Subject: Remote-handling robot for our service containers

We overhaul contaminated pumps and valves on customers' sites, and we build our own field equipment. We want to keep people away from the dirty bench. Please design a humanoid upper body on a fixed pedestal, driven by a remote operator: two seven-axis arms, two five-finger hands with six driven motions each, a turning waist and a camera head that pans and tilts. We will build ten a year.

Each hand must carry 4.5 kg with the arm at full stretch, both arms at once, for as long as the job takes. We need at least 650 mm from shoulder to tool mount, and 60 degrees a second at every arm joint. When the stop is pressed or the power fails, the arms must stay where they are and the hands must keep their grip.

It bolts to four M12 anchors on a 200 mm square, on a plinth 300 mm square. The head may stand 1,250 mm above the plinth at most. Three people carry the robot in, so 65 kg is the limit. The containers are dry but dusty, 5 to 35 °C.

Our cabinet supplies 48 V DC and six CAN lines, and contains the stop circuit. We also use other tools, so the hand mount must follow ISO 9409-1-40-4-M6. Our software needs its own depth camera: 90 x 25 x 25 mm, two M3 threads 45 mm apart in its back, field 87 x 58 degrees. Nothing may cut into that field.

On site, one fitter with hand tools must be able to change a hand or a joint drive.

We are a general machine shop with two fitters for this job. No single tool, pattern or mould may cost more than €3,000. Parts and labour should stay under €60,000 a robot.

## Design

**What 4.5 kg at full stretch asks of each joint**

I set 340 mm from shoulder to elbow, 255 to the wrist bend and 123 to the last output face. The tool flange adds 14, so the reach is 732 mm. The load lies in front of the palm, 115 mm beyond that output, which puts it 833 mm from the shoulder.

The load alone asks 4.5 × 9.81 × 0.833 = 37 N m there. I estimate as much again for the arm itself, so 74 N m. At the elbow the load gives 4.5 × 9.81 × 0.493 = 22 N m, and about 35 with the forearm. At the wrist it gives 10.5, and about 13 with the hand. A roll joint sees the same torque as the bend beyond it once that bend stands at a right angle. The hand roll has no bend beyond it; with the load 40 mm off its axis it needs 2 N m.

Both arms stretched forward tilt the waist by 2 × 74 = 148 N m.

**Fifteen drives from one family**

Motors in the torso would make light arms. But 35 N m at the elbow on a 60 mm pulley is a belt pull of 1,170 N, led past a shoulder that rolls. Planetary gearboxes in the joints are cheaper than strain wave units, yet 5 arc minutes of play is 1.2 mm at the hand. So every arm joint and the waist gets a hollow strain wave module with its frameless motor, brake, encoder and drive board on one axis.

| Joints | Reducer | Most needed, N m | Rated / peak, N m | Speed, °/s |
|---|---|---|---|---|
| Shoulder pitch, arm raise | size 25, 120:1 | 74 | 75 / 110 | 79 |
| Arm roll, elbow | size 20, 100:1 | 35 | 36 / 57 | 132 |
| Forearm roll, wrist bend, hand roll | size 17, 100:1 | 13 | 15 / 25 | 180 |

The waist takes the large motor with a size 32 reducer, whose crossed rollers bear 310 N m of tilt. Fifteen modules thus need only three sizes of motor, which serves the price.

The brakes sit on the motor shafts, where they can be small. Through the gears they hold 0.9 × 120 = 108, 0.5 × 100 = 50 and 0.22 × 100 = 22 N m, about one and a half times the heaviest load.

**Links that are hollow and curved**

Each pitch joint carries the next link on a single cheek, because the crossed rollers take the bending. A fork would need a second bearing and a wider arm. The shoulder yoke's cheek is 14 mm thick; I estimate 25 MPa in it, still to be tested.

The links must be hollow for modules and cables. From solid, each would be two milled halves with a joint down its length. Under this price I choose sand castings in A356 instead, each round one core, with walls of about 4.5 mm. Only seats, faces and holes are machined. Six patterns serve both arms, so each is poured twenty times a year.

At three roll joints the next link closes over the output, and no key reaches its inside. There, screws slanted by 45 degrees draw the link's socket onto a steel output flange, and a dowel fixes the angle.

**Hands that hold without power**

Tendons from forearm motors would have to be undone at the tool mount whenever a hand is changed, so the motors belong in the hand. Spur gears would need twelve small brakes. I put a 12 mm gear motor, a worm and a 20-tooth bronze wheel at each knuckle. The worm's lead angle is atan(0.7 / 8.4) = 4.8 degrees, which friction above 0.08 holds.

A crossed link bends the outer finger joint along with the inner one, so four motors move four fingers and two move the thumb. Knuckles and phalanges are milled aluminium. The rubber fingertips are pressed in one small mould.

At the drive's peak of 1.2 N m a fingertip, which moves 0.11 m per radian of the open knuckle, presses with 11 N.

**Pedestal, chest and head**

The column is a steel pipe, 170 mm across with a 4 mm wall, welded to a foot 250 mm square and 15 thick. Beside the service hatch, where the pipe is weakest, the tilt stresses it by 148,000 / 52,000 = 2.8 MPa, so strength doesn't size it; the width lets a hand reach up to the waist module's plugs. Leaving the robot's weight aside, two anchors share 148 / 0.2 = 740 N.

A hollow aluminium post carries the chest frame: floor, two sides 20 mm thick, roof and two webs. A welded frame would have to be bored for both shoulders after welding. Plates can be cut and bored singly and then dowelled.

The covers are printed, in PETG where large and in resin where small or finely detailed. An injection mould for a large cover would break the tool limit.

Two bought servos move the neck. The head is about 1 kg, some 45 mm off the tilt axis: 0.45 N m against 0.8 rated. The camera stands upright behind four openings in a dark window. Its field needs 43.5 degrees above and below straight ahead, 29 to each side, and 48 in its corners. The window has 0.3 mm of play in the face, and openings 2 mm wider than the lenses all round would clear those corners by only 0.1 mm. So I make them 3 mm wider: 60 degrees stay free from the rims, and the corners clear by 1.1 mm.

At 30 degrees down the lowest lens would look nearly 7 degrees into the chest, so the tilt stops at 20. The field's lower edge then falls at 63.5 degrees, and the chest's top edge, 145 mm below the lens and at most 60 ahead of it, lies at 67. That holds with the head turned up to 30 degrees. Turned further, the lenses would see the shoulder, so there the controller keeps the head from tilting below level. The lower edge then falls at 43.5 degrees, and the struts on the shoulder, 63 mm below the lens and 61 ahead, lie at 46.

**Getting power to the fingertips**

The trunk cable rises through the column and the hollow waist to a board in the chest. Two glands leave it 480 mm in which to take the waist's 90 degrees either way. The arms' wires run as loose cores through the modules' centre tubes, from board to board. Each hand's own lead passes the shoulder and the last two joints outside, in loops.

**Building and repair**

The pedestal comes first, then waist, chest frame and neck. The arms grow outward from the chest, each module built and wired on the bench. Covers follow, and the head is closed last.

A hand comes off with its board once four M3 screws and its lead are undone, and the ISO flange lies behind its adapter. A module is held by screws, and set screws hold its encoder rings, so it also comes apart with keys. Wires that pass a centre tube get their plug housings after threading; to change a module, the fitter must release those contacts again.

**Check against the brief**

- Axes: met. Fourteen in the arms, twelve in the hands, two in the neck and one in the waist.
- 4.5 kg at full stretch: to be tested. At the shoulder and the elbow the rating is only 1 N m above the estimated load, and the temperature of those motors in a long hold is open. Before release the arm's own share has to be summed from the masses of its pieces; above 38 N m at the shoulder or 14 at the elbow, that joint needs a stronger drive.
- Grip on 4.5 kg: met with the load lying in the upturned palm, where the finger drives carry none of it, missed with the load on the fingertips. Hung from four fingertips it takes 11 N from each, which is the drives' peak. Stronger finger drives would make the hand bigger and heavier, so I ask the buyer: may heavy parts that can't lie in the palm hang in a sling over the four bent fingers, with the hand pointing down? On the first phalanx, which is 41 mm long, an even share asks at most 11 × 0.041 = 0.45 N m of each drive, against 0.6 rated.
- Reach: met, 732 mm against 650. Arm speed: met by rating, 79 degrees a second at the slowest joint against 60.
- Stop and power failure: met for arms at rest, which have a brake at every joint; how far a moving, loaded arm runs on when the power fails is to be tested. The worms hold if friction stays above 0.08, so creep under vibration is to be tested. The neck has no brake, and the head may nod.
- Height: met, 1,120 mm, or 1,135 with the head tilted back, against 1,250. Mass: 55 kg by estimate against 65, to be weighed.
- Anchors, plinth, 48 V, six CAN lines and tool mount: met. The foot is 250 mm square with 13.5 mm holes 200 apart; each arm, each hand, the neck and the waist has its own line; the tool flange has four M6 on a 40 mm circle.
- Camera: met. The mount fits, the window clears the corners of the field by 1.1 mm, or 0.8 with its play taken up, and the tilt limits keep chest and shoulder covers out of it; the arms enter it wherever they work. The limits cost some sight of the bench close to the chest and, with the head turned past 30 degrees, all of the downward tilt.
- Dust and temperature: to be tested. The arm and waist modules have sealed gears and bearings, but their motor housings have open holes for the leads. The finger worms run in open slots, and the back cover has cooling slots.
- Changing a hand or an arm's drive: possible with keys, a contact extractor, a cutter and new cable ties; to be tried on site. The waist's drive carries the whole torso, which must come off first. How one fitter does that has to be worked out; the model has no stand or hoist for it.
- €60,000 a robot: not costed. The cast links, the three shared motor sizes and the printed covers serve it. €3,000 a tool: not costed either; the patterns and core boxes are the ones to watch. Both sums, and the two fitters' hours for ten robots a year, have to be worked out before release.

Some weak spots stay open. The hands' outside loops can snag, and need a guard that isn't in the model yet. A finger needs 2.2 s to close, at 45 degrees a second. The chest stops the arm raise at 57 to 90 degrees, depending on the shoulder, and software must keep to that. There are no torque sensors, so contact shows mainly in the motor currents, and people must stay out of reach while it moves. Each robot therefore comes with a safety switch for the container's door, and with a relay by which it opens the cabinet's stop circuit. Only a key switch outside closes the circuit again. Its one key goes in with the first person and comes out with the last, so the container is empty by then. Whether the arms stand still before anyone can reach them has to be tested.

The model that follows has no sling, door switch or relay, and the buyer's answer on hanging parts holds up its release. No robot starts work before its door switch is wired in and the stop behind it has been tested.

design.py (build123d, millimetres) builds the pieces and their assembly, and ends with product, the parts list, where each made piece names the folder of its shop programs. Part 1 of 5:

FILE: design.py
"""Humanoid upper body on a pedestal: two seven-axis arms, two six-drive hands, a waist and a pan-tilt camera head."""
import math
from bisect import bisect
from collections import defaultdict
from dataclasses import dataclass, replace
from functools import cache
from itertools import accumulate, combinations
from typing import NamedTuple

from build123d import *


# ---------------------------------------------------------------- skeleton
WAIST_Z = 430  # output face of the waist module
SHOULDER_X, SHOULDER_Z = 205, 720  # where J1, J2 and J3 cross
UPPER_ARM, FOREARM = 340, 255  # J2 to J4, J4 to J6
J1_OUT, J3_OUT, J5_OUT, J7_OUT = -93, 100, 177, 123  # output faces of the roll joints, from J2, J2, J4 and J6
TILT_Z = 995  # neck tilt axis
ARM_AXES = ("shoulder pitch", "arm raise", "arm roll", "elbow", "forearm roll", "wrist bend", "hand roll")
# The ranges are each joint's own. The chest stops the arm raise sooner, at 57 to 90 by the shoulder's pitch, and curled fingers stop the thumb;
# the controller keeps to those limits, which depend on the pose
ARM_RANGE = ((-178, 178), (-120, 120), (-178, 178), (-145, 60), (-178, 178), (-120, 120), (-178, 178))  # left arm, from stretched sideways
ARM_POSE = {"left": (0, -30, 0, -61, 87, 92, 0), "right": (-8, 49, 3, 44, -88, -117, 0)}
FINGERS = ("index", "middle", "ring", "little")
FINGER_POSE = {"left": (22, 14, 16, 28), "right": (72, 94, 96, 98)}
THUMB_POSE = {"left": (42, 35), "right": (5, 12)}  # swing, bend
WAIST_RANGE, PAN_RANGE, TILT_RANGE = 90, 90, (-30, 20)  # tilt: back, down; with the head turned past 30 the controller keeps it from tilting below level
FINGER_RANGE, SWING_RANGE, THUMB_RANGE = 100, 90, 60
PAYLOAD_KG, GRIP_POINT = 4.5, (115, 40, 0)  # the load lies in the hand, in front of the palm

# ---------------------------------------------------------------- threads and fits
PITCH = {2: 0.4, 2.5: 0.45, 3: 0.5, 4: 0.7, 5: 0.8, 6: 1.0, 16: 1.5}
TAP_DRILL = {2: 1.6, 2.5: 2.05, 3: 2.5, 4: 3.3, 5: 4.2, 6: 5.0, 16: 14.5}
CLEAR = {2: 2.4, 2.5: 2.9, 3: 3.4, 4: 4.5, 5: 5.5, 6: 6.6}
CAP_HEAD = {2: 3.8, 2.5: 4.5, 3: 5.5, 4: 7, 5: 8.5, 6: 10}
SLIP, FLOAT, BEARING_FIT, LEAD = 0.04, 0.02, 0.01, 0.4  # on a diameter: slip or bonded fit, play of a floating bearing, tight seat of a bearing; lead-in chamfer
WAVE_FIT, DISC_FLAT, RUBBER_FIT, BOND_GAP = 0.02, 0.6, 0.3, 0.1  # interference of the wave generator; depth of the brake disc's flats; oversize of rubber; play of a bonded insert
RUN, BORE_LEAD, REAM_RUN_OUT = 0.03, 0.6, 1  # play of a pin in its reamed hole; lead-in of a milled bore; the drill's way past a reamer
RING_DOWEL, FRAME_DOWEL, TOOL_DOWEL, KNUCKLE_DOWEL = (3, 20), (4, 10), (6, 12), (2, 8)  # ISO 2338, set with retaining compound
SCREW_LENGTHS = (8, 10, 12, 14, 16, 18, 20, 25)
INSERT_LEN = {3: 4, 4: 6}


# ---------------------------------------------------------------- joint modules
@dataclass(frozen=True)
class Module:
    """One size of hollow joint module. Its axis is z, its output face z = 0, and the motor lies below."""
    name: str
    gear: tuple  # strain wave size, ratio
    duty: tuple  # rated and peak N m, degrees a second
    ring_d: float  # reducer: outside, length, nose, bolt circle and holes of the fixed ring
    gear_len: float
    nose_d: float
    ring_pcd: float
    ring_holes: int
    out_d: float  # reducer output: pilot, thickness, bolt circle, thread, holes
    out_t: float
    out_pcd: float
    out_m: float
    out_holes: int
    dowel: tuple  # clocks the next link on the output
    wave_d: float  # wave generator
    wave_t: float
    stator_d: float  # frameless motor
    stator_len: float
    rotor_d: float
    case_d: float  # motor housing
    bearing: str
    shaft_d: float
    bearing_d: float
    shaft_bore: float
    tube_d: float  # centre tube
    tube_bore: float
    brake_d: float  # spring-applied brake: outside, length, N m
    brake_t: float
    brake_nm: float
    board: str
    seal_bore: float
    flange_d: float  # output flange of a roll joint, and the screws that draw the next link onto it: thread, count
    flange_m: float
    flange_screws: int
    barrel_r: float  # pitch joint: barrel radius, radius and height of its rear face, height of its cap, the module's output face
    rear_r: float
    rear_z: float
    cap_h: float
    out_z: float
    cheek_t: float  # cheek of the next link: thickness, height of its cover, centre and radius of its tail, cable ways
    cover_h: float
    tail_x: float
    tail_r: float
    way_d: float
    grams: tuple  # reducer ring, output, wave generator, stator, rotor, brake

    gear_back = property(lambda s: -s.gear_len)
    seat = property(lambda s: s.gear_back - SHIELD_RIM - HOUSING_RIM)
    floor = property(lambda s: s.gear_back - SHIELD_T - s.stator_len - 2 * STATOR_GAP)
    back = property(lambda s: s.floor - HOUSING_BACK)
    brake_back = property(lambda s: s.back - s.brake_t)
    board_z = property(lambda s: s.brake_back - HEAD_POST)
    throat_d = property(lambda s: s.case_d + 1)
    pilot_d = property(lambda s: s.seal_bore + 4)
    motor = property(lambda s: LARGE if s is WAIST else s)  # the size whose motor, brake and encoder it takes


# Through the gear each brake holds about one and a half times its joint's heaviest load, and stays near the joint's peak torque.
LARGE = Module("L", (25, 120), (75, 110, 79), ring_d=85, gear_len=37, nose_d=72, ring_pcd=79, ring_holes=12,
               out_d=58, out_t=14, out_pcd=42, out_m=5, out_holes=6, dowel=(4, 10), wave_d=60, wave_t=10,
               stator_d=68, stator_len=22, rotor_d=40, case_d=72, bearing="6705", shaft_d=25, bearing_d=32, shaft_bore=16,
               tube_d=14, tube_bore=12, brake_d=53, brake_t=11, brake_nm=0.9, board="Drive board", seal_bore=67, flange_d=70, flange_m=5, flange_screws=6,
               barrel_r=52, rear_r=47, rear_z=-49, cap_h=11, out_z=40, cheek_t=14, cover_h=7, tail_x=72, tail_r=24, way_d=20, grams=(535, 390, 160, 260, 90, 130))
MEDIUM = Module("M", (20, 100), (36, 57, 132), ring_d=70, gear_len=30, nose_d=57, ring_pcd=64, ring_holes=8,
                out_d=46, out_t=11, out_pcd=34, out_m=4, out_holes=6, dowel=(4, 10), wave_d=48, wave_t=8,
                stator_d=52, stator_len=20, rotor_d=33, case_d=56, bearing="6704", shaft_d=20, bearing_d=27, shaft_bore=14,
                tube_d=13, tube_bore=11, brake_d=53, brake_t=9, brake_nm=0.5, board="Drive board", seal_bore=54, flange_d=74, flange_m=5, flange_screws=4,
                barrel_r=43, rear_r=39, rear_z=-41, cap_h=11, out_z=34, cheek_t=10, cover_h=6, tail_x=92, tail_r=22, way_d=18, grams=(295, 200, 85, 135, 58, 110))
SMALL = Module("S", (17, 100), (15, 25, 180), ring_d=62, gear_len=26.5, nose_d=49, ring_pcd=56, ring_holes=6,
               out_d=37, out_t=9, out_pcd=29, out_m=4, out_holes=4, dowel=(3, 8), wave_d=41, wave_t=7,
               stator_d=45, stator_len=14, rotor_d=29, case_d=49, bearing="6702", shaft_d=15, bearing_d=21, shaft_bore=10,
               tube_d=9, tube_bore=7, brake_d=48, brake_t=8, brake_nm=0.22, board="Wrist board", seal_bore=47, flange_d=52, flange_m=4, flange_screws=4,
               barrel_r=34, rear_r=33, rear_z=-35.5, cap_h=10, out_z=28, cheek_t=7, cover_h=6, tail_x=56, tail_r=17, way_d=12, grams=(225, 118, 56, 68, 33, 78))
# Both loaded arms stretched forward tilt the waist by 150 N m; the crossed rollers of size 32 bear 310.
WAIST = replace(LARGE, name="XL", gear=(32, 120), duty=(75, 110, 60), ring_d=112, gear_len=43, nose_d=97, ring_pcd=105,
                out_d=76, out_t=16, out_pcd=58, out_m=6, wave_d=80, seal_bore=90, grams=(1150, 790, 330))
SIZES = (LARGE, MEDIUM, SMALL)
RING_T, RING_M, NOSE_DROP, PILOT_DEPTH = 10, 3, 3, 2  # reducer: bolting ring, its screws, output above the nose, depth of the output's pilot
GEAR_PILOT, DOWEL_SEAT = 1.5, 5  # height of the end shield's spigot in the reducer; how far the ring's dowel enters the link
SHIELD_T, SHIELD_RIM, HOUSING_RIM, HOUSING_BACK, STATOR_GAP = 5, 2, 4.5, 6, 0.5
BEARING_W, RACE_T, SPRING_T, SEAL_CORD, LIP_SEAL = 4, 1.3, 0.7, 1.5, (4, 3)  # lip seal: outside less bore, width
SPACER_LEN, SPACER_D, BOARD_T, LEAD_HOLE = 6, 4.5, 1.6, 4
BRAKE_PLATE, BRAKE_DISC, BRAKE_AIR, BRAKE_RECESS, DISC_FLOAT = 1.5, 1.2, 0.1, 4.5, 0.6  # drawn released; the encoder's rings lie in the recess
BRAKE_SUNK, BRAKE_THREAD, KEY_SLOT = 2.5, 5, (4.5, 135)  # depth of its screws' heads and of its threads; the way to the motor ring's set screw: width, angle
TRACK_W, TRACK_GAP, TRACK_T, HEAD_T, HEAD_POST = 3, 0.5, 1, 1, 4  # encoder: rings, their gaps, read head
ENCODER_M, RING_HUB, TUBE_STEP, TUBE_END = 2, (2, 3), 0.5, -2  # its screws; rise and length of the output ring's hub; the centre tube's step under that hub, and its front end
BOARDS = {"Drive board": (56, 14, 47, 2.5), "Wrist board": (48, 10, 42, 2), "Hand board": (56, 12, 47, 2.5)}  # outside, bore, screw circle, thread
BOARD_NOTCH, CABLE_SCALLOP, GROMMET = (7, 2), 8, (1, 0.6)  # ways for the leads in a board's rim and in a barrel's rear rim; wall and flange of the grommet in a board's bore
TIE, TIE_HOLE, TIE_AHEAD = (1.8, 0.8), 2.2, 3  # a cable tie's width and thickness, its holes, and their distance in front of a socket


def facing_out(r, angle):
    return r * math.cos(math.radians(angle)), r * math.sin(math.radians(angle)), angle


def facing_in(r, angle):
    return *facing_out(r, angle)[:2], angle - 180


SOCKETS = {  # the middle of each mouth on its board's open side, and the angle that it faces
    "Drive board": {"bus": (18.3, 0, 0), "bore": facing_in(16.5, 180), "wrist": facing_in(16.5, 130), "motor": (0, -21.5, -90), "brake": facing_out(22, 45), "encoder": (2.5, 16, 55)},
    "Wrist board": {"bus": (16, 0, 0), "bore": facing_in(13.5, 180), "motor": (0, -17, -90), "brake": facing_out(18.5, 48), "encoder": facing_out(17, 128)},
    "Hand board": {"bus": (16, 0, 0), **{f"motor {k + 1}": facing_in(13, 60 + 48 * k) for k in range(6)}},
    "Power board": {"trunk": (0, 35, 90), "left arm": (11, -35, -90), "right arm": (-11, -35, -90), "neck pan": (-26.5, -35, -90), "neck tilt": (26.5, -35, -90),
                    "left hand": (45, 15, 0), "right hand": (-45, 15, 180)}}
NOTCHES = {"Drive board": {"bus": 0, "motor": -90, "brake": 45, "encoder": 68}, "Wrist board": {"bus": 0, "motor": -90, "brake": 48, "encoder": 128}, "Hand board": {}}  # angles
TRUNK_D, ARM_D, WRIST_D, CAMERA_D, THIN_D, FINGER_D, FLAT_D = 9, 4, 3, 3, 2.5, 1.5, 1  # cables
# An arm's looms have no jacket: fine-stranded PTFE cores and the twisted CAN pair lie loose, so each twists by itself, by about 1% at its skin.
CORE_D, CORES = 1.3, {ARM_D: 5, WRIST_D: 3}
LANE = 1.4  # half the distance of two leads side by side
TIED = {"Drive board": {"bus": ARM_D, "bore": ARM_D, "wrist": WRIST_D}, "Wrist board": {"bus": WRIST_D, "bore": WRIST_D}, "Hand board": {}}  # the leads that twist in a joint
FLANGE_H, FLANGE_WEB, FLANGE_DOWEL_TURN = 12, 6, 15
TOOL_D, TOOL_H, TOOL_BORE, TOOL_PCD, TOOL_M, TOOL_TURN = 50, 14, (25, 6), 40, 6, 22.5  # ISO 9409-1-40-4-M6

# ---------------------------------------------------------------- arm links; rows are x, lowest z, highest z, half width, fullness
CAST_WALL, CAST_STOCK, CAST_DRAFT, SEAT_T, REAR_RIM = 4.5, 2, 2, 10, 7
SEAM, BLEND_R, YOKE_BLEND, BUSH_WALL, BUSH_LEN = 1, 4, 3, 0.8, 6
SHOULDER_ROWS = ((J1_OUT - SEAM, -42, 42, 42, 2), (-77, -42, 41.5, 42, 2), (-62, -43, 37, 35, 2.4), (-48, -44, 35, 32, 3), (-29, -44, 34, 38, 3.2))
YOKE_ROWS = ((54, -50, 45, 39, 2.8), (76, -51, 47.5, 43, 2.4), (91, -49.5, 48, 48.5, 2), (J3_OUT + SEAM, -48.5, 48.5, 49, 2))
RING_D, RING_X, RING_W, RING_SPIGOT = 102, J3_OUT + 2 * SEAM, 10, (78, 4)
UPPER_ROWS = ((RING_X + RING_W - UPPER_ARM, -48, 48, 48, 2), (-190, -48, 48, 47.5, 2), (-150, -46, 46, 43, 2), (-110, -42, 40, 32.5, 2.2),
              (-80, -38, 31.5, 26, 2.5), (-56, -37, 29.5, 24, 2.8), (-42, -37, 29, 25, 3), (-25, -37, 29, 30, 3.2))
FOREARM_ROWS = ((54, -33, 39, 16, 2.5), (84, -35, 40.5, 21, 2.5), (105, -37, 40, 30.5, 2.2), (130, -38, 39, 37.5, 2), (155, -37, 37, 37, 2), (J5_OUT - 2 * SEAM, -35, 35, 35, 2))
WRIST_ROWS = ((J5_OUT - SEAM - FOREARM, -34, 34, 34, 2), (-65, -33, 32.5, 32.5, 2), (-52, -30, 26, 26, 2.3), (-38, -28.5, 23.5, 21, 2.8), (-21, -28, 23, 23.5, 3))
WRIST_YOKE_ROWS = ((35.5, -31, 32, 26, 2.3), (54, -32.5, 33.5, 30, 2.1), (72, -34, 34, 34, 2), (110, -34, 34, 34, 2))
YOKE_NOSE, FOREARM_NOSE, WRIST_YOKE_NOSE = 18, 24, 13  # depth of the dome that faces the barrel
DRAW_SCREWS = {"L": ("Cap", 14, 4, 0), "M": ("Cap", 14, 4, 45), "S": ("Button", 12, 3.5, 0)}  # head, length, grip in the link, angle of the first
DRAW_SLANT, DRAW_WELL, LEDGE_T, LEDGE_SLOPE = 45, 20, 8, 0.4  # their slant and the depth of their wells; the socket's floor at its bore, and how it thickens outward
HAND_CABLE_X, HAND_CABLE_Y, HAND_CABLE_HOLE = -120, 35.5, 6  # the upper arm has this hole on both sides, so it serves left and right
CAP_WALL, CAP_M, CAP_GRIP, CAP_NOZZLE = 2, 2.5, 3, (10, 5)
CHEEK_CLIPS = {"L": (), "M": ((56, -2), (66, 2)), "S": ((32, 0),)}  # x and y of the clips' loops under a cheek's cover

# ---------------------------------------------------------------- pedestal
FOOT_W, FOOT_T, FOOT_BOLTS, FOOT_HOLE, FOOT_BORE = 250, 15, 200, 13.5, 80  # for four M12 anchors of the site
COLUMN_D, COLUMN_WALL, COLUMN_SEAT, COLUMN_TOP = 170, 4, 163.5, 370
HEAD_SPIGOT, HEAD_FLANGE, HEAD_BOSS_R, COLUMN_M = 20, 10, 64, 6
INLET_Z, INLET_D, INLET_FACE = 60, 20, (30, 1.4)  # its spot face: diameter, depth
FUSE_Z, FUSE_D, FUSE_FACE, FUSE_LEN = 100, 12, (18, 0.6), 36  # the waist's fuse holder
HATCH, HATCH_OPENING, HATCH_SCREWS = (80, 128, 262, 1.5), (80, 110), (34.5, 145, 245)  # degrees, from z, to z, thickness; width, height; degrees, z, z
FOOT_EARTH, WEB_EARTH, CLIPS, CLIP_REACH, CLIP_T = (-70, 105), (-16, 612), {"left hand": (44, 655), "right hand": (-44, 655), "camera": (15, 612)}, 7, 0.8  # their screws
GLAND_M, BRIDGE, BRIDGE_SPAN, BRIDGE_M, BRIDGE_SPACER = 16, (130, 32, 5), 110, 6, (14, 75)  # two glands hold the trunk, whose twist has the 480 between them
PELVIS_PLATE, POST_D, POST_BORE, POST_PCD, POST_M, POST_PILOT = (200, 146, 12), 100, 76, 88, 5, 2
PELVIS_TOP = WAIST_Z - PILOT_DEPTH + PELVIS_PLATE[2]

# ---------------------------------------------------------------- chest frame
FRAME_X, FRAME_Y, FRAME_Z0, FRAME_Z1 = 78, 65, 605, 780
SIDE_T, FLOOR_T, ROOF_T, WEB_T, FRAME_M = 20, 12, 8, 4, 5
FLOOR_SCREWS, FLOOR_DOWELS, ROOF_SCREWS, WEB_SCREWS = (-45, 0, 45), (-56, 56), (-45, 45), (635, 760)
PANEL_SCREWS, CHEST_SCREWS = ((57, 560), (52, 810)), ((95, 620), (95, 778))  # x, z on the front web
SIDE_EAR_W, UPRIGHT_EAR_W = 16, 15  # the centre panel's walls slide past the upright ears
BACK_SCREWS, BLADE_SCREWS = ((50, 612), (50, 772)), ((95, 652), (95, 745))  # x, z on the back web
POWER_BOARD, POWER_HOLES, POWER_Z = (90, 70), (82, 62), 712
LEAD_SLOT = (36, 9, 590)  # in the back cover: width, height, z

# ---------------------------------------------------------------- covers
WALL, COVER_GAP, COVER_M, BOSS_R = 3, 0.3, 4, 6
PANEL_W = 68
PANEL_PLAN = ((38, 0), (47, 8), (60, 9), (PANEL_W, 20))  # half width, distance behind the front
PANEL_LEVELS = ((486, 115), (498, 127), (769, 127), (826, 112), (830, 116), (860, 84))  # z, depth of the front
BACK_LEVELS = ((486, 85), (570, 112), (800, 112), (826, 103), (860, 90))
TOP_SEAM, TOP_LIP = 826, (2, 5)  # where the tops are bonded on: height; thickness and depth of their lip
PANEL_GROOVE, PANEL_WINDOW = (52, 5, 528, 786, 3.5), (86, 584, 790)  # x, width, z from, z to, depth; half depth, z from, z to
CHEST_CORNERS = ((40, -88, 781), (86, -88, 800), (178, -50, 838), (183, -52, 808), (88, -100, 752), (40, -103, 730), (99, -100, 742),
                 (124, -97, 632), (40, -103, 604), (40, -68, 562), (148, -84, 762), (153, -84, 690))
CHEST_TIPS = ((158, -36, 614), (160, -52, 650), (203, 66, 628), (212, 74, 657))  # under the arm the side reaches further at the back than at the front
CHEST_GROOVES, GROOVE_DEPTH = (((96, 744), (103, 744), (129, 630), (122, 630)), ((76, 735), (81, 735), (81, 620), (76, 620))), 3.5
CHEST_RIB, RIB_H = ((74, 752), (85, 752), (85, 795), (74, 791)), 2.5  # borders the inset
CHEST_FLANK, FLANK_DEPTH = ((60, 788), (77, 795), (77, 812), (71, 852), (60, 852)), 70  # blends the chest's top into the centre panel
CHEST_INSET, INSET_T = ((87, 794), (174, 831), (178, 808), (89, 756)), 1.5
COLLAR, COLLAR_WALL, COLLAR_CUT, COLLAR_RAKE = ((78, 140), (83, 183), (88, 211)), 4, 176, 31  # flared bore as radius, x; the slanted cut crosses y = 0 at that x
RAIL_X, RAIL_Y, RAIL_T, RAIL_SCREWS = (80, 177), (-52, -30), 7, (100, 140)
BAR_Y, BAR_T, BAR_SCREW = 52, 16, (127, 925)
BAR_OUTLINE = ((0, 917), (55, 917), (82, 941), (124, 941), (141, 917), (132, 903), (91, 901), (64, 876), (50, 876), (46, 860.3), (0, 860.3))
STRUT_TOP = ((114, 930), (124, 941), (141, 917), (130, 909))
PELVIS_CORNERS = ((70, -112, 444), (127, -78, 444), (70, -112, 318), (127, -78, 300), (60, -97, 268), (93, -66, 268))
PELVIS_SCREW, PELVIS_OPEN = (80, 66), (104, 58)
BADGE, BADGE_FLOOR, BADGE_DEPTH = ((68, 380), (52, 398), (44, 351)), ((40, 372), (36, 384), (34, 358)), 7
HIP_CORNERS = ((100, -119, 484), (100, -119, 440), (122, -70, 514), (128, -112, 455), (181, -36, 476), (179, -40, 455), (148, -40, 311), (131, -84, 305), (128, -40, 292))
HIP_NOTCH, HIP_ARCH = ((0, 483), (70, 483), (96, 520), (96, 560), (0, 560)), ((0, 462), (60, 462), (88, 468), (129.5, 452), (129.5, 280), (0, 280))
HIP_SCREW = (48, 48)

# ---------------------------------------------------------------- neck and head
SERVO, SERVO_AXIS, HORN_D, HORN_T, HORN_PCD = (28.5, 46.5, 34), 11.25, 20.5, 2, 16  # a 28.5 x 46.5 x 34 bus servo
SERVO_BACK_HOLES, SERVO_END_HOLES = (22, 40), (16, 12)
NECK_D, NECK_BORE, SOCKET_D, SOCKET_WEB, SOCKET_LEN, NECK_HOLE = 32, 26, 40, 4, (30, 16), 8
NECK_SLIT = 3.5  # the camera's plug passes the post lengthwise, and its lead is laid through these slits into the holes
NECK_BEARING, NECK_CUP_R, NECK_FLANGE_R, NECK_CUP_H = (40, 52, 7), 42, 52, 50  # 6808
HORN_PILOT, NECK_COLLAR, NECK_FLOAT, CUP_DOWEL = 1.5, 3, 0.5, (3, 8)  # the foot's pilot and collar; room under the bearing's outer ring
ROOF_TOP = FRAME_Z1 + ROOF_T
HORN_Z = ROOF_TOP + SERVO[2] + HORN_T
NECK_TOP = TILT_Z - SERVO[1] + SERVO_AXIS
FACE_Y, HEAD_SEAM, FACE_T = -70, -25, 8
HEAD_CORNERS = ((41, FACE_Y, 1116), (65, FACE_Y, 1056), (42, FACE_Y, 948), (46, -40, 1120), (72, -40, 1058), (53, -40, 944), (26, -52, 932),
                (46, 25, 1120), (72, 25, 1058), (53, 25, 952), (26, 10, 935), (30, 72, 1096), (46, 72, 1056), (32, 68, 985))
FACE_GROOVE = (((38, 1112), (60, 1055), (37, 957)), ((36, 1103), (53, 1054), (33, 967)))
CHIN_RIBS = (23, 9, 1)  # across the groove under the window: x, width, depth behind the face
WINDOW, WINDOW_T, WINDOW_SINK = ((29, 1092), (37, 1054), (23, 987)), 2, 4
TRIM, TRIM_T = ((37.3, 1054), (46, 1054), (30, 977), (23.2, 986.7)), 2
LENSES, LENS_RISE, LENS_ROOM = ((1075, 7), (1052, 7), (1022, 9), (1001, 7)), 0.8, 3  # z, diameter; they stand in the window, which leaves 60 degrees free from their rims
CAMERA, CAMERA_Z, CAMERA_HOLES, CAMERA_WAY = (25, 25, 90), 1039, 45, 20
HEAD_FRAME_Y, HEAD_FRAME_T, FACE_SCREWS, SKULL_SCREWS = -40.5, 6, ((22, 1076), (22, 1022)), ((50, 1050), (24, 1102))
THROAT = (23, 60)  # half sizes of the opening for the neck

# ---------------------------------------------------------------- hands: x along the hand from J7's output face, the palm faces +y
ADAPTER_D, ADAPTER_Z, BASE_R, BASE_TOP_R, BASE_LEN, BASE_LID = 66, (-12, -6, 6), 39, 30, 58, 8
ADAPTER_NECK, ADAPTER_WEB, BASE_CABLE_Z, FOOT_SCREWS, HAND_WAY, HAND_BOARD_TURN = 57, 6, 27, (14, 7), 10, 15
KNUCKLE_X, KNUCKLE_Y, FINGER_PITCH, SWING_X, SWING_Z = 144, 3, 22, 73, 31.5
PALM_T, PALM_FOOT, PALM_END, HEEL_W, HEEL_END = 4, (6, 13, 20), 133, 23, 100
PALM_ROWS = ((58.3, -30, 38, 19, 9), (66, -36, 45, 19.5, 7), (84, -42, 46, 19.5, 7), (110, -45, 46, 19.5, 7), (PALM_END, -46, 46, 19, 7))  # x, little-finger side, thumb side, half depth, corner
PALM_WALL, PALM_SCREW, THUMB_NOTCH = 1.8, (89, 13), (63.5, 98, 20, -9)
PALM_GROOVES, PALM_CREASE, PALM_GROOVE = ((92, -34, 14), (101, -35, 34), (110, -36, 36)), ((67, -6), (86, 15)), (2, 0.9)  # x, z from, z to; x, z of both ends; width, depth
HEEL_SCREW = (61.5, 8, 18)  # the bright screw at the thumb's root: x, z, and y of its seat
# The worm locks itself. At the drive's peak of 1.2 N m, which is 11 N at a fingertip, a tooth takes 170 N and 125 MPa at its root.
# The throated wheel meets the hardened worm along lines: about 370 MPa at the rated 0.6 N m.
GEAR_MODULE, WHEEL_TEETH, WHEEL_W, WORM_D, WORM_LEN, WORM_HUB, BACKLASH = 0.7, 20, 6, 8.4, 9, 0.8, 0.04
WHEEL_D, WHEEL_GAP_FLOOR = 16, 0.6  # over the throat's rims; width of a gap's floor
WORM_Y = -(WORM_D + GEAR_MODULE * WHEEL_TEETH) / 2
THRUST_D, THRUST_W, THRUST_WASHER, END_PLAY, WORM_ROOM = 8, 3.5, 1, 0.05, (5.7, 5.5)  # thrust ball bearing F3-8M; the worm's pocket: half length, depth under its axis
MOTOR_D, MOTOR_LEN, MOTOR_SHAFT, SHAFT_FLAT, JOURNAL_D = 12, 34, 3, 1.3, 2.5
REAR_BUSH_W, NOSE_BUSH = 2, (4.5, 2.3)  # a bronze bush on each side of the worm bears 35 N at the peak, which is 7 MPa
THRUST_END = WORM_LEN / 2 + THRUST_W
MOTOR_FACE = -THRUST_END - REAR_BUSH_W
CARRIER_D, CARRIER_ENDS, CARRIER_PLAY = 8, (MOTOR_FACE - 6, MOTOR_FACE - 4), 0.1  # the last planet carrier, which keeps the shaft in its gear motor
KNUCKLE_W, KNUCKLE_BACK, KNUCKLE_SEAT, KNUCKLE_ENDS, EAR_R, KNUCKLE_SLOT, KNUCKLE_SLOT_END, KNUCKLE_SCREWS = 16, -19, 6, (-24, 10.5), 7, 10.4, -10.5, (-14.5, -20.5)
KNUCKLE_DOWELS, PIN_D, DRIVE_PIN_D, DRIVE_PIN_R = (-17.5, 3.8), 3, 2.5, 3.6
ROOT_R, ROOT_W, ROOT_END, ROOT_SLOT, FINGER_R, FINGER_EDGE, TONGUE_R, TONGUE_W, TONGUE_END = 6, 10, 11, (10, 2.1), 7, 3, 6.5, 7, 9  # the wheel's slot: end, corner
PROXIMAL, MIDDLE, THUMB_PHALANX, TIP_BEND, TANG, TIP_LEN = 41, 22, 20, 15, (13, 6, 8), 22
LINK_R, LINK_ANGLES, LINK_T, LINK_W, LINK_EYE, LINK_BOSS = 5, (140, -135), 1.5, 4.6, 7, (6, 2)
LINK_THREAD, LINK_SHOULDER, LINK_HEAD = (3, 4.5), (4, 1.7), (7, 1.8)  # DIN 923 M3, diameter and length of each; its 1 kN keeps the shoulder seated up to 900 N in the link
THUMB_RAKE, THUMB_HINGE, THUMB_BEAM = 47, (53.5, 34), 5  # bend axis: out from the swing axis, toward the fingertips
THUMB_HEAD_HOLE = 5.2  # the heads of the bend knuckle's screws pass the cover and bear on the beam


# ================================================================ features
ALONG_X, AGAINST_X, ALONG_Y, AGAINST_Y, DOWN = Rot(0, 90, 0), Rot(0, -90, 0), Rot(-90, 0, 0), Rot(90, 0, 0), Rot(180, 0, 0)
CUT, KEEP = Mode.SUBTRACT, Mode.INTERSECT


class Drilled(NamedTuple):
    """A line of the hole table. The hole runs from its place along that place's -z."""
    place: Location
    d: float
    depth: float
    kind: str  # drill, flat, ream or tap
    blind: bool
    sink: float


HOLE_TABLE = []


def polygon(points, plane=Plane.XY):
    turn = sum(a[0] * b[1] - a[1] * b[0] for a, b in zip(points, [*points[1:], points[0]]))
    with BuildSketch(plane) as sketch:
        Polygon(*(points if turn > 0 else points[::-1]), align=None)
    return sketch.sketch


def both_sides(half):
    """A symmetric outline from its right half."""
    return [*half, *((-x, z) for x, z in half[::-1] if x)]


def front_at(y):
    """The plane at that depth, with x to the right and z up; it looks toward -y."""
    return Plane.XZ.offset(-y)


def broken(chain, size=LEAD, at=()):
    """A turned contour with the corners of the given numbers chamfered."""
    out = []
    for k, p in enumerate(chain):
        near = (chain[k - 1], chain[(k + 1) % len(chain)]) if k in at else ()
        out += [tuple(a + (b - a) * size / math.dist(p, q) for a, b in zip(p, q)) for q in near] or [p]
    return out


def half_section(contour):
    """The sketch of a turned piece from its (radius, z) corners; a third number is the radius of an arc to that corner."""
    with BuildSketch(Plane.XZ) as sketch:
        with BuildLine():
            for a, b in zip(contour, [*contour[1:], contour[0]]):
                RadiusArc(a[:2], b[:2], b[2]) if len(b) > 2 else Line(a[:2], b[:2])
        make_face()
    return sketch.sketch


def ring(bore, outside, z0, z1):
    return half_section([(bore / 2, z0), (outside / 2, z0), (outside / 2, z1), (bore / 2, z1)])


@cache
def spun(*contour):
    with BuildPart() as body:
        revolve(half_section(contour), Axis.Z)
    return body.part


def peg(d, z0, z1):
    return spun((0, z0), (d / 2, z0), (d / 2, z1), (0, z1))


def led_in(d, z0, z1):
    """A bore with a lead-in at z1."""
    return spun((0, z0), (d / 2, z0), (d / 2, z1 - BORE_LEAD), (d / 2 + BORE_LEAD, z1), (0, z1))


def slab(x, y, z):
    """A box between two values on each axis."""
    x, y, z = sorted(x), sorted(y), sorted(z)
    return Solid.make_box(x[1] - x[0], y[1] - y[0], z[1] - z[0], Plane((x[0], y[0], z[0])))


def bolt_circle(pcd, count, z=0, start=None):
    start = 180 / count if start is None else start
    return [Rot(0, 0, start + 360 * k / count) * Pos(pcd / 2, 0, z) for k in range(count)]


def radial(r, count, z, start=None):
    return [at * ALONG_X for at in bolt_circle(2 * r, count, z, start)]


def four(x, y, z=0):
    return [Pos(a * x, b * y, z) for a, b in ((1, 1), (-1, 1), (-1, -1), (1, -1))]


def moved(frame, places, last=Location()):
    return [frame * at * last for at in places]


def core_drill(d, kind):
    return TAP_DRILL[d] if kind == "tap" else round(d - 0.15, 1) if kind == "ream" else d


def run_out(d, kind):
    return 2 * PITCH[d] if kind == "tap" else REAM_RUN_OUT if kind == "ream" else 0


def holes(places, d, depth, kind="drill", blind=False, sink=0):
    """Cuts holes and enters them in the hole table. A blind thread or reamed hole has its drill's run-out below it; sink is a countersink's diameter."""
    r, core = d / 2, core_drill(d, kind) / 2
    end = -depth - (run_out(d, kind) if blind else 0)
    contour = [(0, 0), *([(sink / 2, 0), (r, r - sink / 2)] if sink else [(r, 0)]), (r, -depth)]
    contour += [(core, -depth), (core, end)] if end < -depth else []
    form = spun(*contour, (0, end - (0.6 * core if blind and kind != "flat" else 0)))
    add([at * form for at in places], mode=CUT)
    HOLE_TABLE.extend(Drilled(at, d, depth, kind, blind, sink) for at in places)


def counterbored(places, m, depth, sunk):
    holes(places, CLEAR[m], depth)
    holes(places, round(CAP_HEAD[m] + 0.5, 1), sunk, "flat", blind=True)


def dowel_holes(places, dowel, through=0, spare=0.0):
    """Reamed through, or blind for half the dowel's length."""
    holes(places, dowel[0] + RUN, through or dowel[1] / 2 + spare, "ream", blind=not through)


def countersunk(places, m, depth, above=3):
    """For countersunk screws whose heads' tops lie at the places, under a curved face."""
    holes(moved(Location(), places, Pos(0, 0, above)), CLEAR[m], depth + above, sink=2.24 * m + 2 * above)


def insert_holes(places, m, spare=3, play=0.0):
    add([at * peg(m + 1 + play, -INSERT_LEN[m] - spare, 0) for at in places], mode=CUT)


def screw_wells(places, m, grip):
    """Wells in a printed cover, for screws whose heads bear at the places."""
    add([at * spun((0, -grip), (CLEAR[m] / 2, -grip), (CLEAR[m] / 2, 0), (m + 0.3, 0), (m + 0.3, 120), (0, 120)) for at in places], mode=CUT)


def bosses(places, r, length, within):
    """Bosses that end at the places and run along their -z into the wall."""
    for at in places:
        add((at * peg(2 * r, -length, 0)) & within)


# ---------------------------------------------------------------- faceted and flowing bodies
@cache
def facets(corners):
    """The planes of the convex body that has these corners, as (outward normal, distance)."""
    planes = {}
    for a, b, c in combinations(corners, 3):
        u, v = [q - p for p, q in zip(a, b)], [q - p for p, q in zip(a, c)]
        n = (u[1] * v[2] - u[2] * v[1], u[2] * v[0] - u[0] * v[2], u[0] * v[1] - u[1] * v[0])
        if size := math.hypot(*n):
            heights = [sum(i * (q - p) for i, p, q in zip(n, a, corner)) / size for corner in corners]
            if way := 1 if max(heights) < 1e-6 else -1 if min(heights) > -1e-6 else 0:
                normal = tuple(way * i / size for i in n)
                planes[tuple(round(i, 5) for i in normal)] = (normal, sum(i * p for i, p in zip(normal, a)))
    return list(planes.values())


@cache
def faceted(corners, mirrors, wall=0.0):
    """The convex body through the corners and their mirror images in x and y, with every facet moved in by wall."""
    every = tuple(sorted({(i * x, j * y, z) for x, y, z in corners for i in ((1, -1) if "x" in mirrors else (1,)) for j in ((1, -1) if "y" in mirrors else (1,))}))
    with BuildPart() as body:
        add(slab(*((min(axis) - 5, max(axis) + 5) for axis in zip(*every))))
        for normal, distance in facets(every):
            split(bisect_by=Plane(Vector(normal) * (distance - wall), z_dir=normal), keep=Keep.BOTTOM)
    return body.part


def link_section(x, z0, z1, half, n, slope):
    """A link's outline across x. n: 2 an ellipse, 3 full. Both halves lean in from the parting plane y = 0 by slope, the draft."""
    mid, high, edges = (z0 + z1) / 2, (z1 - z0) / 2, []
    lean, turns = min(slope * half, 0.6 * high), [k * math.pi / 400 for k in range(401)]
    for y in (half, -half):
        rise = [abs(math.sin(t)) ** (2 / n) if 0 < k < 400 else 0 for k, t in enumerate(turns)]
        fine = [(x, y * r, mid + (high - lean * r) * math.copysign(abs(math.cos(t)) ** (2 / n), math.cos(t))) for t, r in zip(turns, rise)]
        run = [0, *accumulate(math.dist(a, b) for a, b in zip(fine, fine[1:]))]
        spots = [(bisect(run, s := run[-1] * k / 12) - 1, s) for k in range(1, 12)]
        points = [fine[0], *(tuple(a + (b - a) * (s - run[i]) / (run[i + 1] - run[i]) for a, b in zip(fine[i], fine[i + 1])) for i, s in spots), fine[-1]]
        ways = [Vector(0, way * y, -lean).normalized() * (run[-1] / 12) for way in (1, -1)]
        edges.append(Edge.make_spline([Vector(p) for p in points], ways, parameters=list(range(13)), scale=False))
    return Wire(edges)


def even(rows, count=18):
    """Rows at even steps, on curves that pass through the given ones and never overshoot them."""
    steps = [math.hypot(b[0] - a[0], max(abs(v - u) for u, v in zip(a[1:4], b[1:4]))) for a, b in zip(rows, rows[1:])]
    rates = [[(v - u) / h for u, v in zip(a, b)] for a, b, h in zip(rows, rows[1:], steps)]
    slopes = [rates[0], *([2 * p * q / (p + q) if p * q > 0 else 0 for p, q in zip(a, b)] for a, b in zip(rates, rates[1:])), rates[-1]]
    out = []
    for i in range(count):
        s, k = i * sum(steps) / (count - 1), 0
        while k < len(steps) - 1 and s > steps[k]:
            s, k = s - steps[k], k + 1
        t, h = s / steps[k], steps[k]
        out.append([(1 + 2 * t) * (1 - t) ** 2 * a + t * (1 - t) ** 2 * h * p + t * t * (3 - 2 * t) * b + t * t * (t - 1) * h * q for a, b, p, q in zip(rows[k], rows[k + 1], slopes[k], slopes[k + 1])])
    return out


@cache
def flowing(rows, wall=0.0, nose=0):
    """A smooth body along x through the rows, closed at its start by a rounded prow as deep as nose. With wall: the room inside it."""
    if wall:
        near = [(rows[max(k - 1, 0)], rows[min(k + 1, len(rows) - 1)]) for k in range(len(rows))]
        rows = [(r[0], *(r[i] + way * wall * math.hypot(1, (b[i] - a[i]) / (b[0] - a[0])) for i, way in ((1, 1), (2, -1), (3, -1))), r[4]) for r, (a, b) in zip(rows, near)]
    if nose:
        x, z0, z1, half, n = rows[0]
        mid, high = (z0 + z1) / 2, (z1 - z0) / 2
        rows = [(x + wall + (nose - wall) * (1 - math.sqrt(1 - f * f)), mid - high * (0.72 + 0.28 * f), mid + high * (0.72 + 0.28 * f), half * f, n) for f in (0.12, 0.3, 0.5, 0.7, 0.8, 0.87, 0.93, 0.97)] + list(rows[1:])
    return Solid.make_loft([link_section(*row, math.tan(math.radians(1.5))) for row in even(rows)])


# ================================================================ bought parts
# Cap screws are of class 12.9, the others 10.9; all that go into metal are set with threadlocker.
def make_screw(kind, m, length):
    """ISO 4762 cap, ISO 7380 button or ISO 10642 countersunk screw."""
    r, tip = m / 2, [(0, -length), (0.38 * m, -length), (m / 2, 0.12 * m - length)]
    head = {"Cap": [(r, 0), (CAP_HEAD[m] / 2, 0), (CAP_HEAD[m] / 2, 0.9 * m), (CAP_HEAD[m] / 2 - 0.1 * m, m), (0, m)],
            "Button": [(r, 0), (0.95 * m, 0), (0.95 * m, 0.08 * m), (0.8 * m, 0.32 * m), (0.42 * m, 0.55 * m), (0, 0.55 * m)],
            "Countersunk": [(r, -0.62 * m), (1.12 * m, 0), (0, 0)]}[kind]
    with BuildPart() as screw:
        revolve(half_section(tip + head), Axis.Z)
        with BuildSketch(Plane.XY.offset(head[-1][1])):
            RegularPolygon((0.41 if kind == "Cap" else 0.32) * m, 6, major_radius=False)
        extrude(amount=-(0.55 if kind == "Cap" else 0.35) * m, mode=CUT)
    return screw.part


def make_set_screw(m, length):
    """ISO 4026, with a flat point."""
    with BuildPart() as screw:
        revolve(half_section(broken([(0, -length), (m / 2, -length), (m / 2, 0), (0, 0)], m / 8, (1,))), Axis.Z)
        with BuildSketch():
            RegularPolygon(0.225 * m, 6, major_radius=False)
        extrude(amount=-0.4 * m, mode=CUT)
    return screw.part


def make_link_screw():
    """Slotted shoulder screw; its shoulder stands on z = 0."""
    (m, long), (shoulder, neck), (head, high) = LINK_THREAD, LINK_SHOULDER, LINK_HEAD
    with BuildPart() as screw:
        revolve(half_section(broken([(0, -long), (m / 2, -long), (m / 2, 0), (shoulder / 2, 0), (shoulder / 2, neck), (head / 2, neck), (head / 2, neck + high), (0, neck + high)], at=(1, 6))), Axis.Z)
        add(slab((-head, head), (-0.4, 0.4), (neck + high / 2, neck + high)), mode=CUT)
    return screw.part


def make_gland():
    """Cable gland for 5 to 10, tightened on the trunk; its thread points to -z."""
    with BuildPart() as gland:
        revolve(half_section([(0, -8), (GLAND_M / 2, -8), (GLAND_M / 2, 17), (9.5, 17), (6.5, 22), (0, 22)]), Axis.Z)
        for z, high in ((0, 4), (8, 9)):
            with BuildSketch(Plane.XY.offset(z)):
                RegularPolygon(10, 6, major_radius=False)
            extrude(amount=high)
        add(peg(TRUNK_D, -8, 22), mode=CUT)
    return gland.part


def make_sleeve(bore, outside, z0, z1):
    with BuildPart() as sleeve:
        revolve(ring(bore, outside, z0, z1), Axis.Z)
    return sleeve.part


def make_race(bore, outside, width, inner):
    """One ring of a thin ball bearing; the outer one carries the seals and the balls, which run in the inner one's groove."""
    a, b, t = bore / 2, outside / 2, RACE_T
    track = lambda r: [(r, width / 2 + 0.8), (r - 0.5, width / 2 + 0.4), (r - 0.5, width / 2 - 0.4), (r, width / 2 - 0.8)]
    with BuildPart() as race:
        if inner:
            revolve(half_section([(a, 0), (a, width), (a + t, width), *track(a + t), (a + t, 0)]), Axis.Z)
        else:
            revolve(half_section([(b, 0), (b, width), (b - t, width), (b - t, width - 0.3), (a + t + RUN, width - 0.3), *track(a + t + RUN), (a + t + RUN, 0.3), (b - t, 0.3), (b - t, 0)]), Axis.Z)
    return race.part


def make_cable_bush(hole):
    """Lines a cable's way through a wall, from z = 0 down."""
    a, b, long = hole / 2 - BUSH_WALL, (hole + RUBBER_FIT) / 2, BUSH_LEN + 1.5 * (hole == NECK_HOLE)
    with BuildPart() as bush:
        revolve(half_section([(b, 0), (a, a - b, a - b), (a, b - a - long), (b, -long, a - b)]), Axis.Z)
    return bush.part


def make_grommet(board):
    """Covers the edge of a board's bore."""
    r, (wall, flange) = BOARDS[board][1] / 2, GROMMET
    low, top = -flange, BOARD_T + flange
    with BuildPart() as grommet:
        revolve(half_section([(r, low), (r + wall, low), (r + wall, 0), (r, 0), (r, BOARD_T), (r + wall, BOARD_T), (r + wall, top), (r, top), (r - wall, top - wall, -wall), (r - wall, low + wall)]), Axis.Z)
    return grommet.part


def make_cable_grip(hole, lead):
    """A slit rubber plug that is laid round its lead and squeezes it when it is pushed into the hole."""
    r, a = (hole + RUBBER_FIT) / 2, (lead - RUBBER_FIT) / 2
    with BuildPart() as grip:
        revolve(half_section(broken([(0, -BUSH_LEN), (r, -BUSH_LEN), (r, 0), (0, 0)], at=(1, 2))), Axis.Z)
        add(spun((0, -BUSH_LEN), (a + 1.2, -BUSH_LEN), (a, -BUSH_LEN / 2), (a, 0), (0, 0)), mode=CUT)
    return grip.part


def make_cable_tie(d):
    """Drawn tight through two holes of a board and over a lead that runs along x."""
    (wide, thick), high = TIE, BOARD_T + d + 0.1
    with BuildPart() as tie:
        with BuildSketch(Plane.YZ):
            with Locations((0, high / 2)):
                RectangleRounded(d + 0.2 + 2 * thick, high + 2 * thick, 1.3)
                RectangleRounded(d + 0.2, high, 0.5, mode=CUT)
        extrude(amount=wide / 2, both=True)
        add(slab((-1.5, 1.5), (d / 2 + 0.5, d / 2 + 3), (BOARD_T + 0.3, BOARD_T + 3)))
    return tie.part


def make_cable_clip():
    """A P-clip whose loop squeezes a lead of 2.5 to 3."""
    with BuildPart() as clip:
        add([slab((-4, CLIP_REACH), (-4, 4), (0, 2 * CLIP_T)), Pos(CLIP_REACH, 0, 1.2 + CLIP_T) * ALONG_Y * peg(2.4 + 2 * CLIP_T, -4, 4)])
        add([Pos(CLIP_REACH, 0, 1.2 + CLIP_T) * ALONG_Y * peg(2.4, -4, 4), peg(CLEAR[3], 0, 2 * CLIP_T)], mode=CUT)
    return clip.part


def make_ring_terminal():
    """Its crimp barrel lies toward +x."""
    with BuildPart() as terminal:
        add([peg(8, 0, CLIP_T), slab((0, 9), (-1.5, 1.5), (0, CLIP_T)), Pos(0, 0, 2) * ALONG_X * peg(3.8, 7, 13)])
        add(peg(4.3, 0, CLIP_T), mode=CUT)
    return terminal.part


def make_blanking_plug():
    r = (HAND_CABLE_HOLE + RUBBER_FIT) / 2
    with BuildPart() as plug:
        revolve(half_section(broken([(0, -BUSH_LEN), (r, -BUSH_LEN), (r, 0), (0, 0)], at=(1, 2))), Axis.Z)
    return plug.part


def make_dowel(d, length):
    with BuildPart() as pin:
        revolve(half_section(broken([(0, 0), (d / 2, 0), (d / 2, length), (0, length)], d / 10, (1, 2))), Axis.Z)
    return pin.part


def make_seal(s):
    with BuildPart() as seal:
        Torus((s.seal_bore + SEAL_CORD) / 2, SEAL_CORD / 2)
    return seal.part


def roller_track(s, play):
    """The V of the crossed rollers between the reducer's ring and its output."""
    r, z = s.out_d / 2 + play, -(s.out_t + NOSE_DROP) / 2
    return [(r, z + 2), (r + 2, z), (r, z - 2)]


def make_reducer_ring(s):
    """Circular spline and outer ring of the crossed-roller bearing; its back has a pilot for the end shield, with the O-ring's groove."""
    cup, top, groove, rim = s.wave_d / 2 + 0.7, s.gear_back + RING_T, (s.seal_bore + SEAL_CORD) / 2, (s.ring_d - SLIP) / 2
    floor, deep = s.gear_back + GEAR_PILOT + 0.05, s.gear_back + GEAR_PILOT + 1.2
    with BuildPart() as body:
        revolve(half_section([(s.out_d / 2 + 0.05, -NOSE_DROP), *roller_track(s, 0.05), (s.out_d / 2 + 0.05, 0.3 - s.out_t), (cup + 0.5, 0.3 - s.out_t), (cup + 0.5, top), (cup, top), (cup, floor),
                              (groove - 1.05, floor), (groove - 1.05, deep), (groove + 1.05, deep), (groove + 1.05, floor), (s.pilot_d / 2, floor), (s.pilot_d / 2, s.gear_back),
                              (rim - LEAD, s.gear_back), (rim, s.gear_back + LEAD), (rim, top), (s.nose_d / 2, top), (s.nose_d / 2, -NOSE_DROP)]), Axis.Z)
        holes(bolt_circle(s.ring_pcd, s.ring_holes, top), CLEAR[RING_M], RING_T)
        dowel_holes([ring_dowel(s, top)], RING_DOWEL, RING_T)
    return body.part


def make_reducer_output(s):
    """Inner ring of the crossed-roller bearing with the flexspline cup."""
    cup, r = s.wave_d / 2 + 0.1, s.out_d / 2
    with BuildPart() as body:
        revolve(half_section([(s.tube_bore / 2 + 1.5, 0), (r - LEAD, 0), (r, -LEAD), *roller_track(s, 0), (r, -s.out_t), (cup + 0.5, -s.out_t), (cup + 0.5, s.gear_back + 0.5), (cup, s.gear_back + 0.5),
                              (cup, -s.out_t - 1), ((s.tube_d + SLIP) / 2, -s.out_t - 1), ((s.tube_d + SLIP) / 2, TUBE_END), (s.tube_bore / 2, TUBE_END)]), Axis.Z)
        add([at * peg(s.out_m, 1.5 - s.out_t, 0) for at in bolt_circle(s.out_pcd, s.out_holes)], mode=CUT)
        dowel_holes([output_dowel(s, 0)], s.dowel)
    return body.part


def make_wave_generator(s):
    z0, z1, hub, race = s.gear_back + 0.5, s.gear_back + 0.5 + s.wave_t, s.shaft_d / 2, s.wave_d / 2 - 4
    with BuildPart() as body:
        revolve(half_section([(hub, z0), (s.wave_d / 2, z0), (s.wave_d / 2, z1), (race, z1), (race, z1 - 2), (hub + 3.5, z1 - 2), (hub + 3.5, z1), (hub, z1)]), Axis.Z)
    return body.part


def make_stator(s):
    """Laminated stack with twelve wound teeth."""
    z0, z1, bore = s.floor + STATOR_GAP, s.floor + STATOR_GAP + s.stator_len, s.rotor_d + 0.8
    with BuildPart() as body:
        revolve(ring(bore, s.stator_d - SLIP, z0 + 3, z1 - 3), Axis.Z)
        with BuildSketch(Plane.XY.offset(z0)):
            with PolarLocations((s.stator_d + bore) / 4 - 0.5, 12):
                Rectangle((s.stator_d - bore) / 2 - 3, bore / 4.4)
        extrude(amount=s.stator_len)
    return body.part


def make_rotor(s):
    """Magnet ring on its yoke, whose ends space the two bearings."""
    a, hub, z0, z1 = (s.shaft_d + SLIP) / 2, s.shaft_d / 2 + RACE_T, s.floor, s.gear_back - SHIELD_T
    with BuildPart() as body:
        revolve(half_section([(a, z0), (hub, z0), (hub, z0 + 3), (s.rotor_d / 2, z0 + 3), (s.rotor_d / 2, z1 - 3), (hub, z1 - 3), (hub, z1), (a, z1)]), Axis.Z)
    return body.part


def board_screws(name, z=0):
    return bolt_circle(BOARDS[name][2], 3, z, 90)


def brake_screws(s, z):
    return moved(Location(), bolt_circle(BOARDS[s.board][2], 3, z, 60), DOWN)


def head_screws(s, z):
    return moved(Location(), bolt_circle(2 * track_r(s, 2) + 6, 2, z, 15), DOWN)


def lead_hole(s, z):
    return Pos(0, -(s.stator_d + s.rotor_d) / 4 - 1, z)


def track_r(s, k):
    """The outer radius of the encoder's output ring (1) and motor ring (2)."""
    return s.tube_d / 2 + RING_HUB[0] + k * (TRACK_W + TRACK_GAP)


def brake_threads(s):
    """In its back, for the board and for the read head: places, thread, depth."""
    return (moved(Location(), board_screws(s.board, s.brake_back), DOWN), BOARDS[s.board][3], BRAKE_THREAD), (head_screws(s, s.brake_back), ENCODER_M, BRAKE_THREAD - 0.5)

def make_brake(s):
    """Spring-applied brake: pressure plate, armature and coil, with a notch for the motor's leads and one for a key."""
    a, rim, recess, floor = s.shaft_d / 2 + 1.5, s.brake_d / 2, track_r(s, 2) + TRACK_GAP, s.brake_back + BRAKE_RECESS
    slot, plate, armature = rim - 8, s.back - BRAKE_PLATE, s.back - BRAKE_PLATE - BRAKE_DISC - 2 * BRAKE_AIR
    with BuildPart() as body:
        revolve(half_section([(a, s.back), (rim, s.back), (rim, s.brake_back), (recess, s.brake_back), (recess, floor), (a, floor), (a, armature), (slot, armature), (slot, plate), (a, plate)]), Axis.Z)
        counterbored(brake_screws(s, s.brake_back), BOARDS[s.board][3], s.brake_t, BRAKE_SUNK)
        add([at * peg(m, -depth, 0) for places, m, depth in brake_threads(s) for at in places], mode=CUT)
        add(Rot(0, 0, KEY_SLOT[1]) * slab((0, s.brake_d), (-KEY_SLOT[0] / 2, KEY_SLOT[0] / 2), (s.brake_back, floor)), mode=CUT)
        add(slab((-2.5, 2.5), (-s.brake_d, -slot - 0.3), (s.brake_back, s.back)), mode=CUT)
    return body.part


def make_brake_disc(s):
    """Its hub slides on the shaft's two flats, so that the springs can clamp it against the pressure plate."""
    a, rim, face, end = s.shaft_d / 2 - 0.5, s.brake_d / 2 - 8.5, s.back - BRAKE_PLATE - BRAKE_AIR, rotor_shaft_seats(s)[1][1] + DISC_FLOAT
    with BuildPart() as body:
        revolve(half_section([(0, face), (rim, face), (rim, face - BRAKE_DISC), (a + 1.5, face - BRAKE_DISC), (a + 1.5, end), (0, end)]), Axis.Z)
        add(peg(2 * a, end, s.back) & slab((DISC_FLAT - a, a - DISC_FLAT), (-a - 1, a + 1), (end, s.back)), mode=CUT)
    return body.part


def motor_ring_screw(s, out):
    """On the axis of its set screw, so far out from the shaft."""
    d, end, shoulder = rotor_shaft_seats(s)[0]
    return radial(d / 2 + out, 1, (end + shoulder) / 2, KEY_SLOT[1])[0]


def output_ring_screw(s, out):
    """On the axis of its set screw, so far out from the centre tube."""
    return radial((s.tube_d - TUBE_STEP - FLOAT) / 2 + out, 1, s.brake_back - RING_HUB[1] / 2, KEY_SLOT[1])[0]


def ring_walls(s):
    """How far the motor ring and the output ring's hub stand off their seats."""
    return track_r(s, 2) - rotor_shaft_seats(s)[0][0] / 2, RING_HUB[0] + (TUBE_STEP + FLOAT) / 2


def make_motor_ring(s):
    (d, end, shoulder), inner, outer = rotor_shaft_seats(s)[0], track_r(s, 1) + TRACK_GAP, track_r(s, 2)
    with BuildPart() as body:
        revolve(half_section([((d + FLOAT) / 2, shoulder), (outer, shoulder), (outer, s.brake_back), (inner, s.brake_back), (inner, end), ((d + FLOAT) / 2, end)]), Axis.Z)
        add(motor_ring_screw(s, 0) * peg(ENCODER_M, -1, outer), mode=CUT)
    return body.part


def make_encoder_head(s):
    """Has a set of coils over each ring, two feet that are screwed to the brake, and three posts that space the drive board."""
    face, m = s.brake_back - TRACK_GAP, BOARDS[s.board][3]
    with BuildPart() as head:
        with BuildSketch(Plane.XY.offset(face)):
            Circle(track_r(s, 2) + 1.5)
            with PolarLocations(0, 3, 90):
                Rectangle(BOARDS[s.board][2] / 2, m + 1, align=(Align.MIN, Align.CENTER))
            Circle(s.tube_d / 2 + RING_HUB[0] + TRACK_GAP, mode=CUT)
        extrude(amount=-HEAD_T)
        add([at * peg(m + 2, s.board_z, s.brake_back) for at in board_screws(s.board)])
        add([at * peg(ENCODER_M + 2.6, 0, TRACK_GAP + HEAD_T) for at in head_screws(s, s.brake_back)])
        holes(board_screws(s.board, s.brake_back), m + 0.2, HEAD_POST)
        holes(head_screws(s, face - HEAD_T), ENCODER_M + 0.2, TRACK_GAP + HEAD_T)
    return head.part


def make_lip_seal(s):
    """Keeps the reducer's grease from the brake and the encoders; its lip runs on the centre tube."""
    a, b, top = s.tube_d / 2, (s.tube_d + LIP_SEAL[0] + RUBBER_FIT / 2) / 2, s.gear_back + 0.5 + s.wave_t
    low = top - LIP_SEAL[1]
    with BuildPart() as seal:
        revolve(half_section([(a + 0.8, low), (b, low), (b, top), (b - 0.7, top), (b - 0.7, low + 1), (a + 0.9, low + 1), (a + 0.5, top - 0.4), (a, top - 0.8)]), Axis.Z)
    return seal.part


def make_output_ring(s):
    bore, hub, face = (s.tube_d - TUBE_STEP) / 2, s.tube_d / 2 + RING_HUB[0], s.brake_back
    with BuildPart() as body:
        revolve(half_section([(bore, face - RING_HUB[1]), (hub, face - RING_HUB[1]), (hub, face), (track_r(s, 1), face), (track_r(s, 1), face + TRACK_T), (bore, face + TRACK_T)]), Axis.Z)
        add(output_ring_screw(s, 0) * peg(ENCODER_M, -1, hub), mode=CUT)
    return body.part


def servo_back_holes():
    return moved(Pos(0, SERVO[1] / 2 - SERVO_AXIS, -SERVO[2] - HORN_T), four(SERVO_BACK_HOLES[0] / 2, SERVO_BACK_HOLES[1] / 2), DOWN)


def servo_end_holes():
    return moved(Pos(0, SERVO[1] - SERVO_AXIS, -SERVO[2] / 2 - HORN_T) * ALONG_Y, four(SERVO_END_HOLES[0] / 2, SERVO_END_HOLES[1] / 2))


def make_servo():
    """The horn's face is z = 0, and the case reaches toward +y."""
    with BuildPart() as case:
        with BuildSketch(Plane.XY.offset(-HORN_T)):
            with Locations((0, SERVO[1] / 2 - SERVO_AXIS)):
                RectangleRounded(SERVO[0], SERVO[1], 2)
        extrude(amount=-SERVO[2])
        add(peg(HORN_D + 0.1, -HORN_T - 3.1, 0), mode=CUT)
        add([at * peg(2.5, -5, 0) for at in servo_back_holes() + servo_end_holes()], mode=CUT)
    return case.part


def make_servo_horn():
    with BuildPart() as horn:
        add(peg(HORN_D, -HORN_T - 3, 0))
        add([at * peg(2, -4.8, 0) for at in bolt_circle(HORN_PCD, 4)], mode=CUT)
    return horn.part


def camera_holes(y):
    return [Pos(0, y, CAMERA_Z + k * CAMERA_HOLES / 2) * ALONG_Y for k in (-1, 1)]


def make_camera():
    with BuildPart() as camera:
        with BuildSketch(front_at(HEAD_FRAME_Y)):
            with Locations((0, CAMERA_Z)):
                SlotOverall(CAMERA[2], CAMERA[0], rotation=90)
        extrude(amount=CAMERA[1])
        add([Pos(0, HEAD_FRAME_Y - CAMERA[1], z) * AGAINST_Y * peg(d, 0, LENS_RISE) for z, d in LENSES])
        add(Pos(0, HEAD_FRAME_Y, CAMERA_Z) * ALONG_Y * peg(2 * CAMERA_D, 0, HEAD_FRAME_T))  # the sleeve of its fixed lead
        add([at * peg(3, -5, 0) for at in camera_holes(HEAD_FRAME_Y)], mode=CUT)
    return camera.part


def make_inlet():
    """Panel connector for 48 V, earth and the six bus lines; its M20 thread points to -z."""
    with BuildPart() as inlet:
        revolve(half_section([(0, -14), (INLET_D / 2, -14), (INLET_D / 2, 0), (14, 0), (14, 4), (11.5, 4), (11.5, 20), (9.5, 20), (9.5, 8), (0, 8)]), Axis.Z)
        add([at * peg(d, 0, 9) for d, pcd, count in ((1, 14, 12), (2.5, 5, 2)) for at in bolt_circle(pcd, count, 8)])
    return inlet.part


def make_camera_plug():
    """USB type A, on the floor; it goes to the cabinet."""
    with BuildPart() as plug:
        add(slab((0, 28), (-8, 8), (0, 8)))
        fillet(plug.edges().filter_by(Axis.X), 2)
        add(slab((28, 40), (-6, 6), (1.75, 6.25)))
    return plug.part


def make_lock_nut(d, across, high):
    with BuildPart() as nut:
        with BuildSketch():
            RegularPolygon(across / 2, 6, major_radius=False)
            Circle(d / 2, mode=CUT)
        extrude(amount=high)
    return nut.part
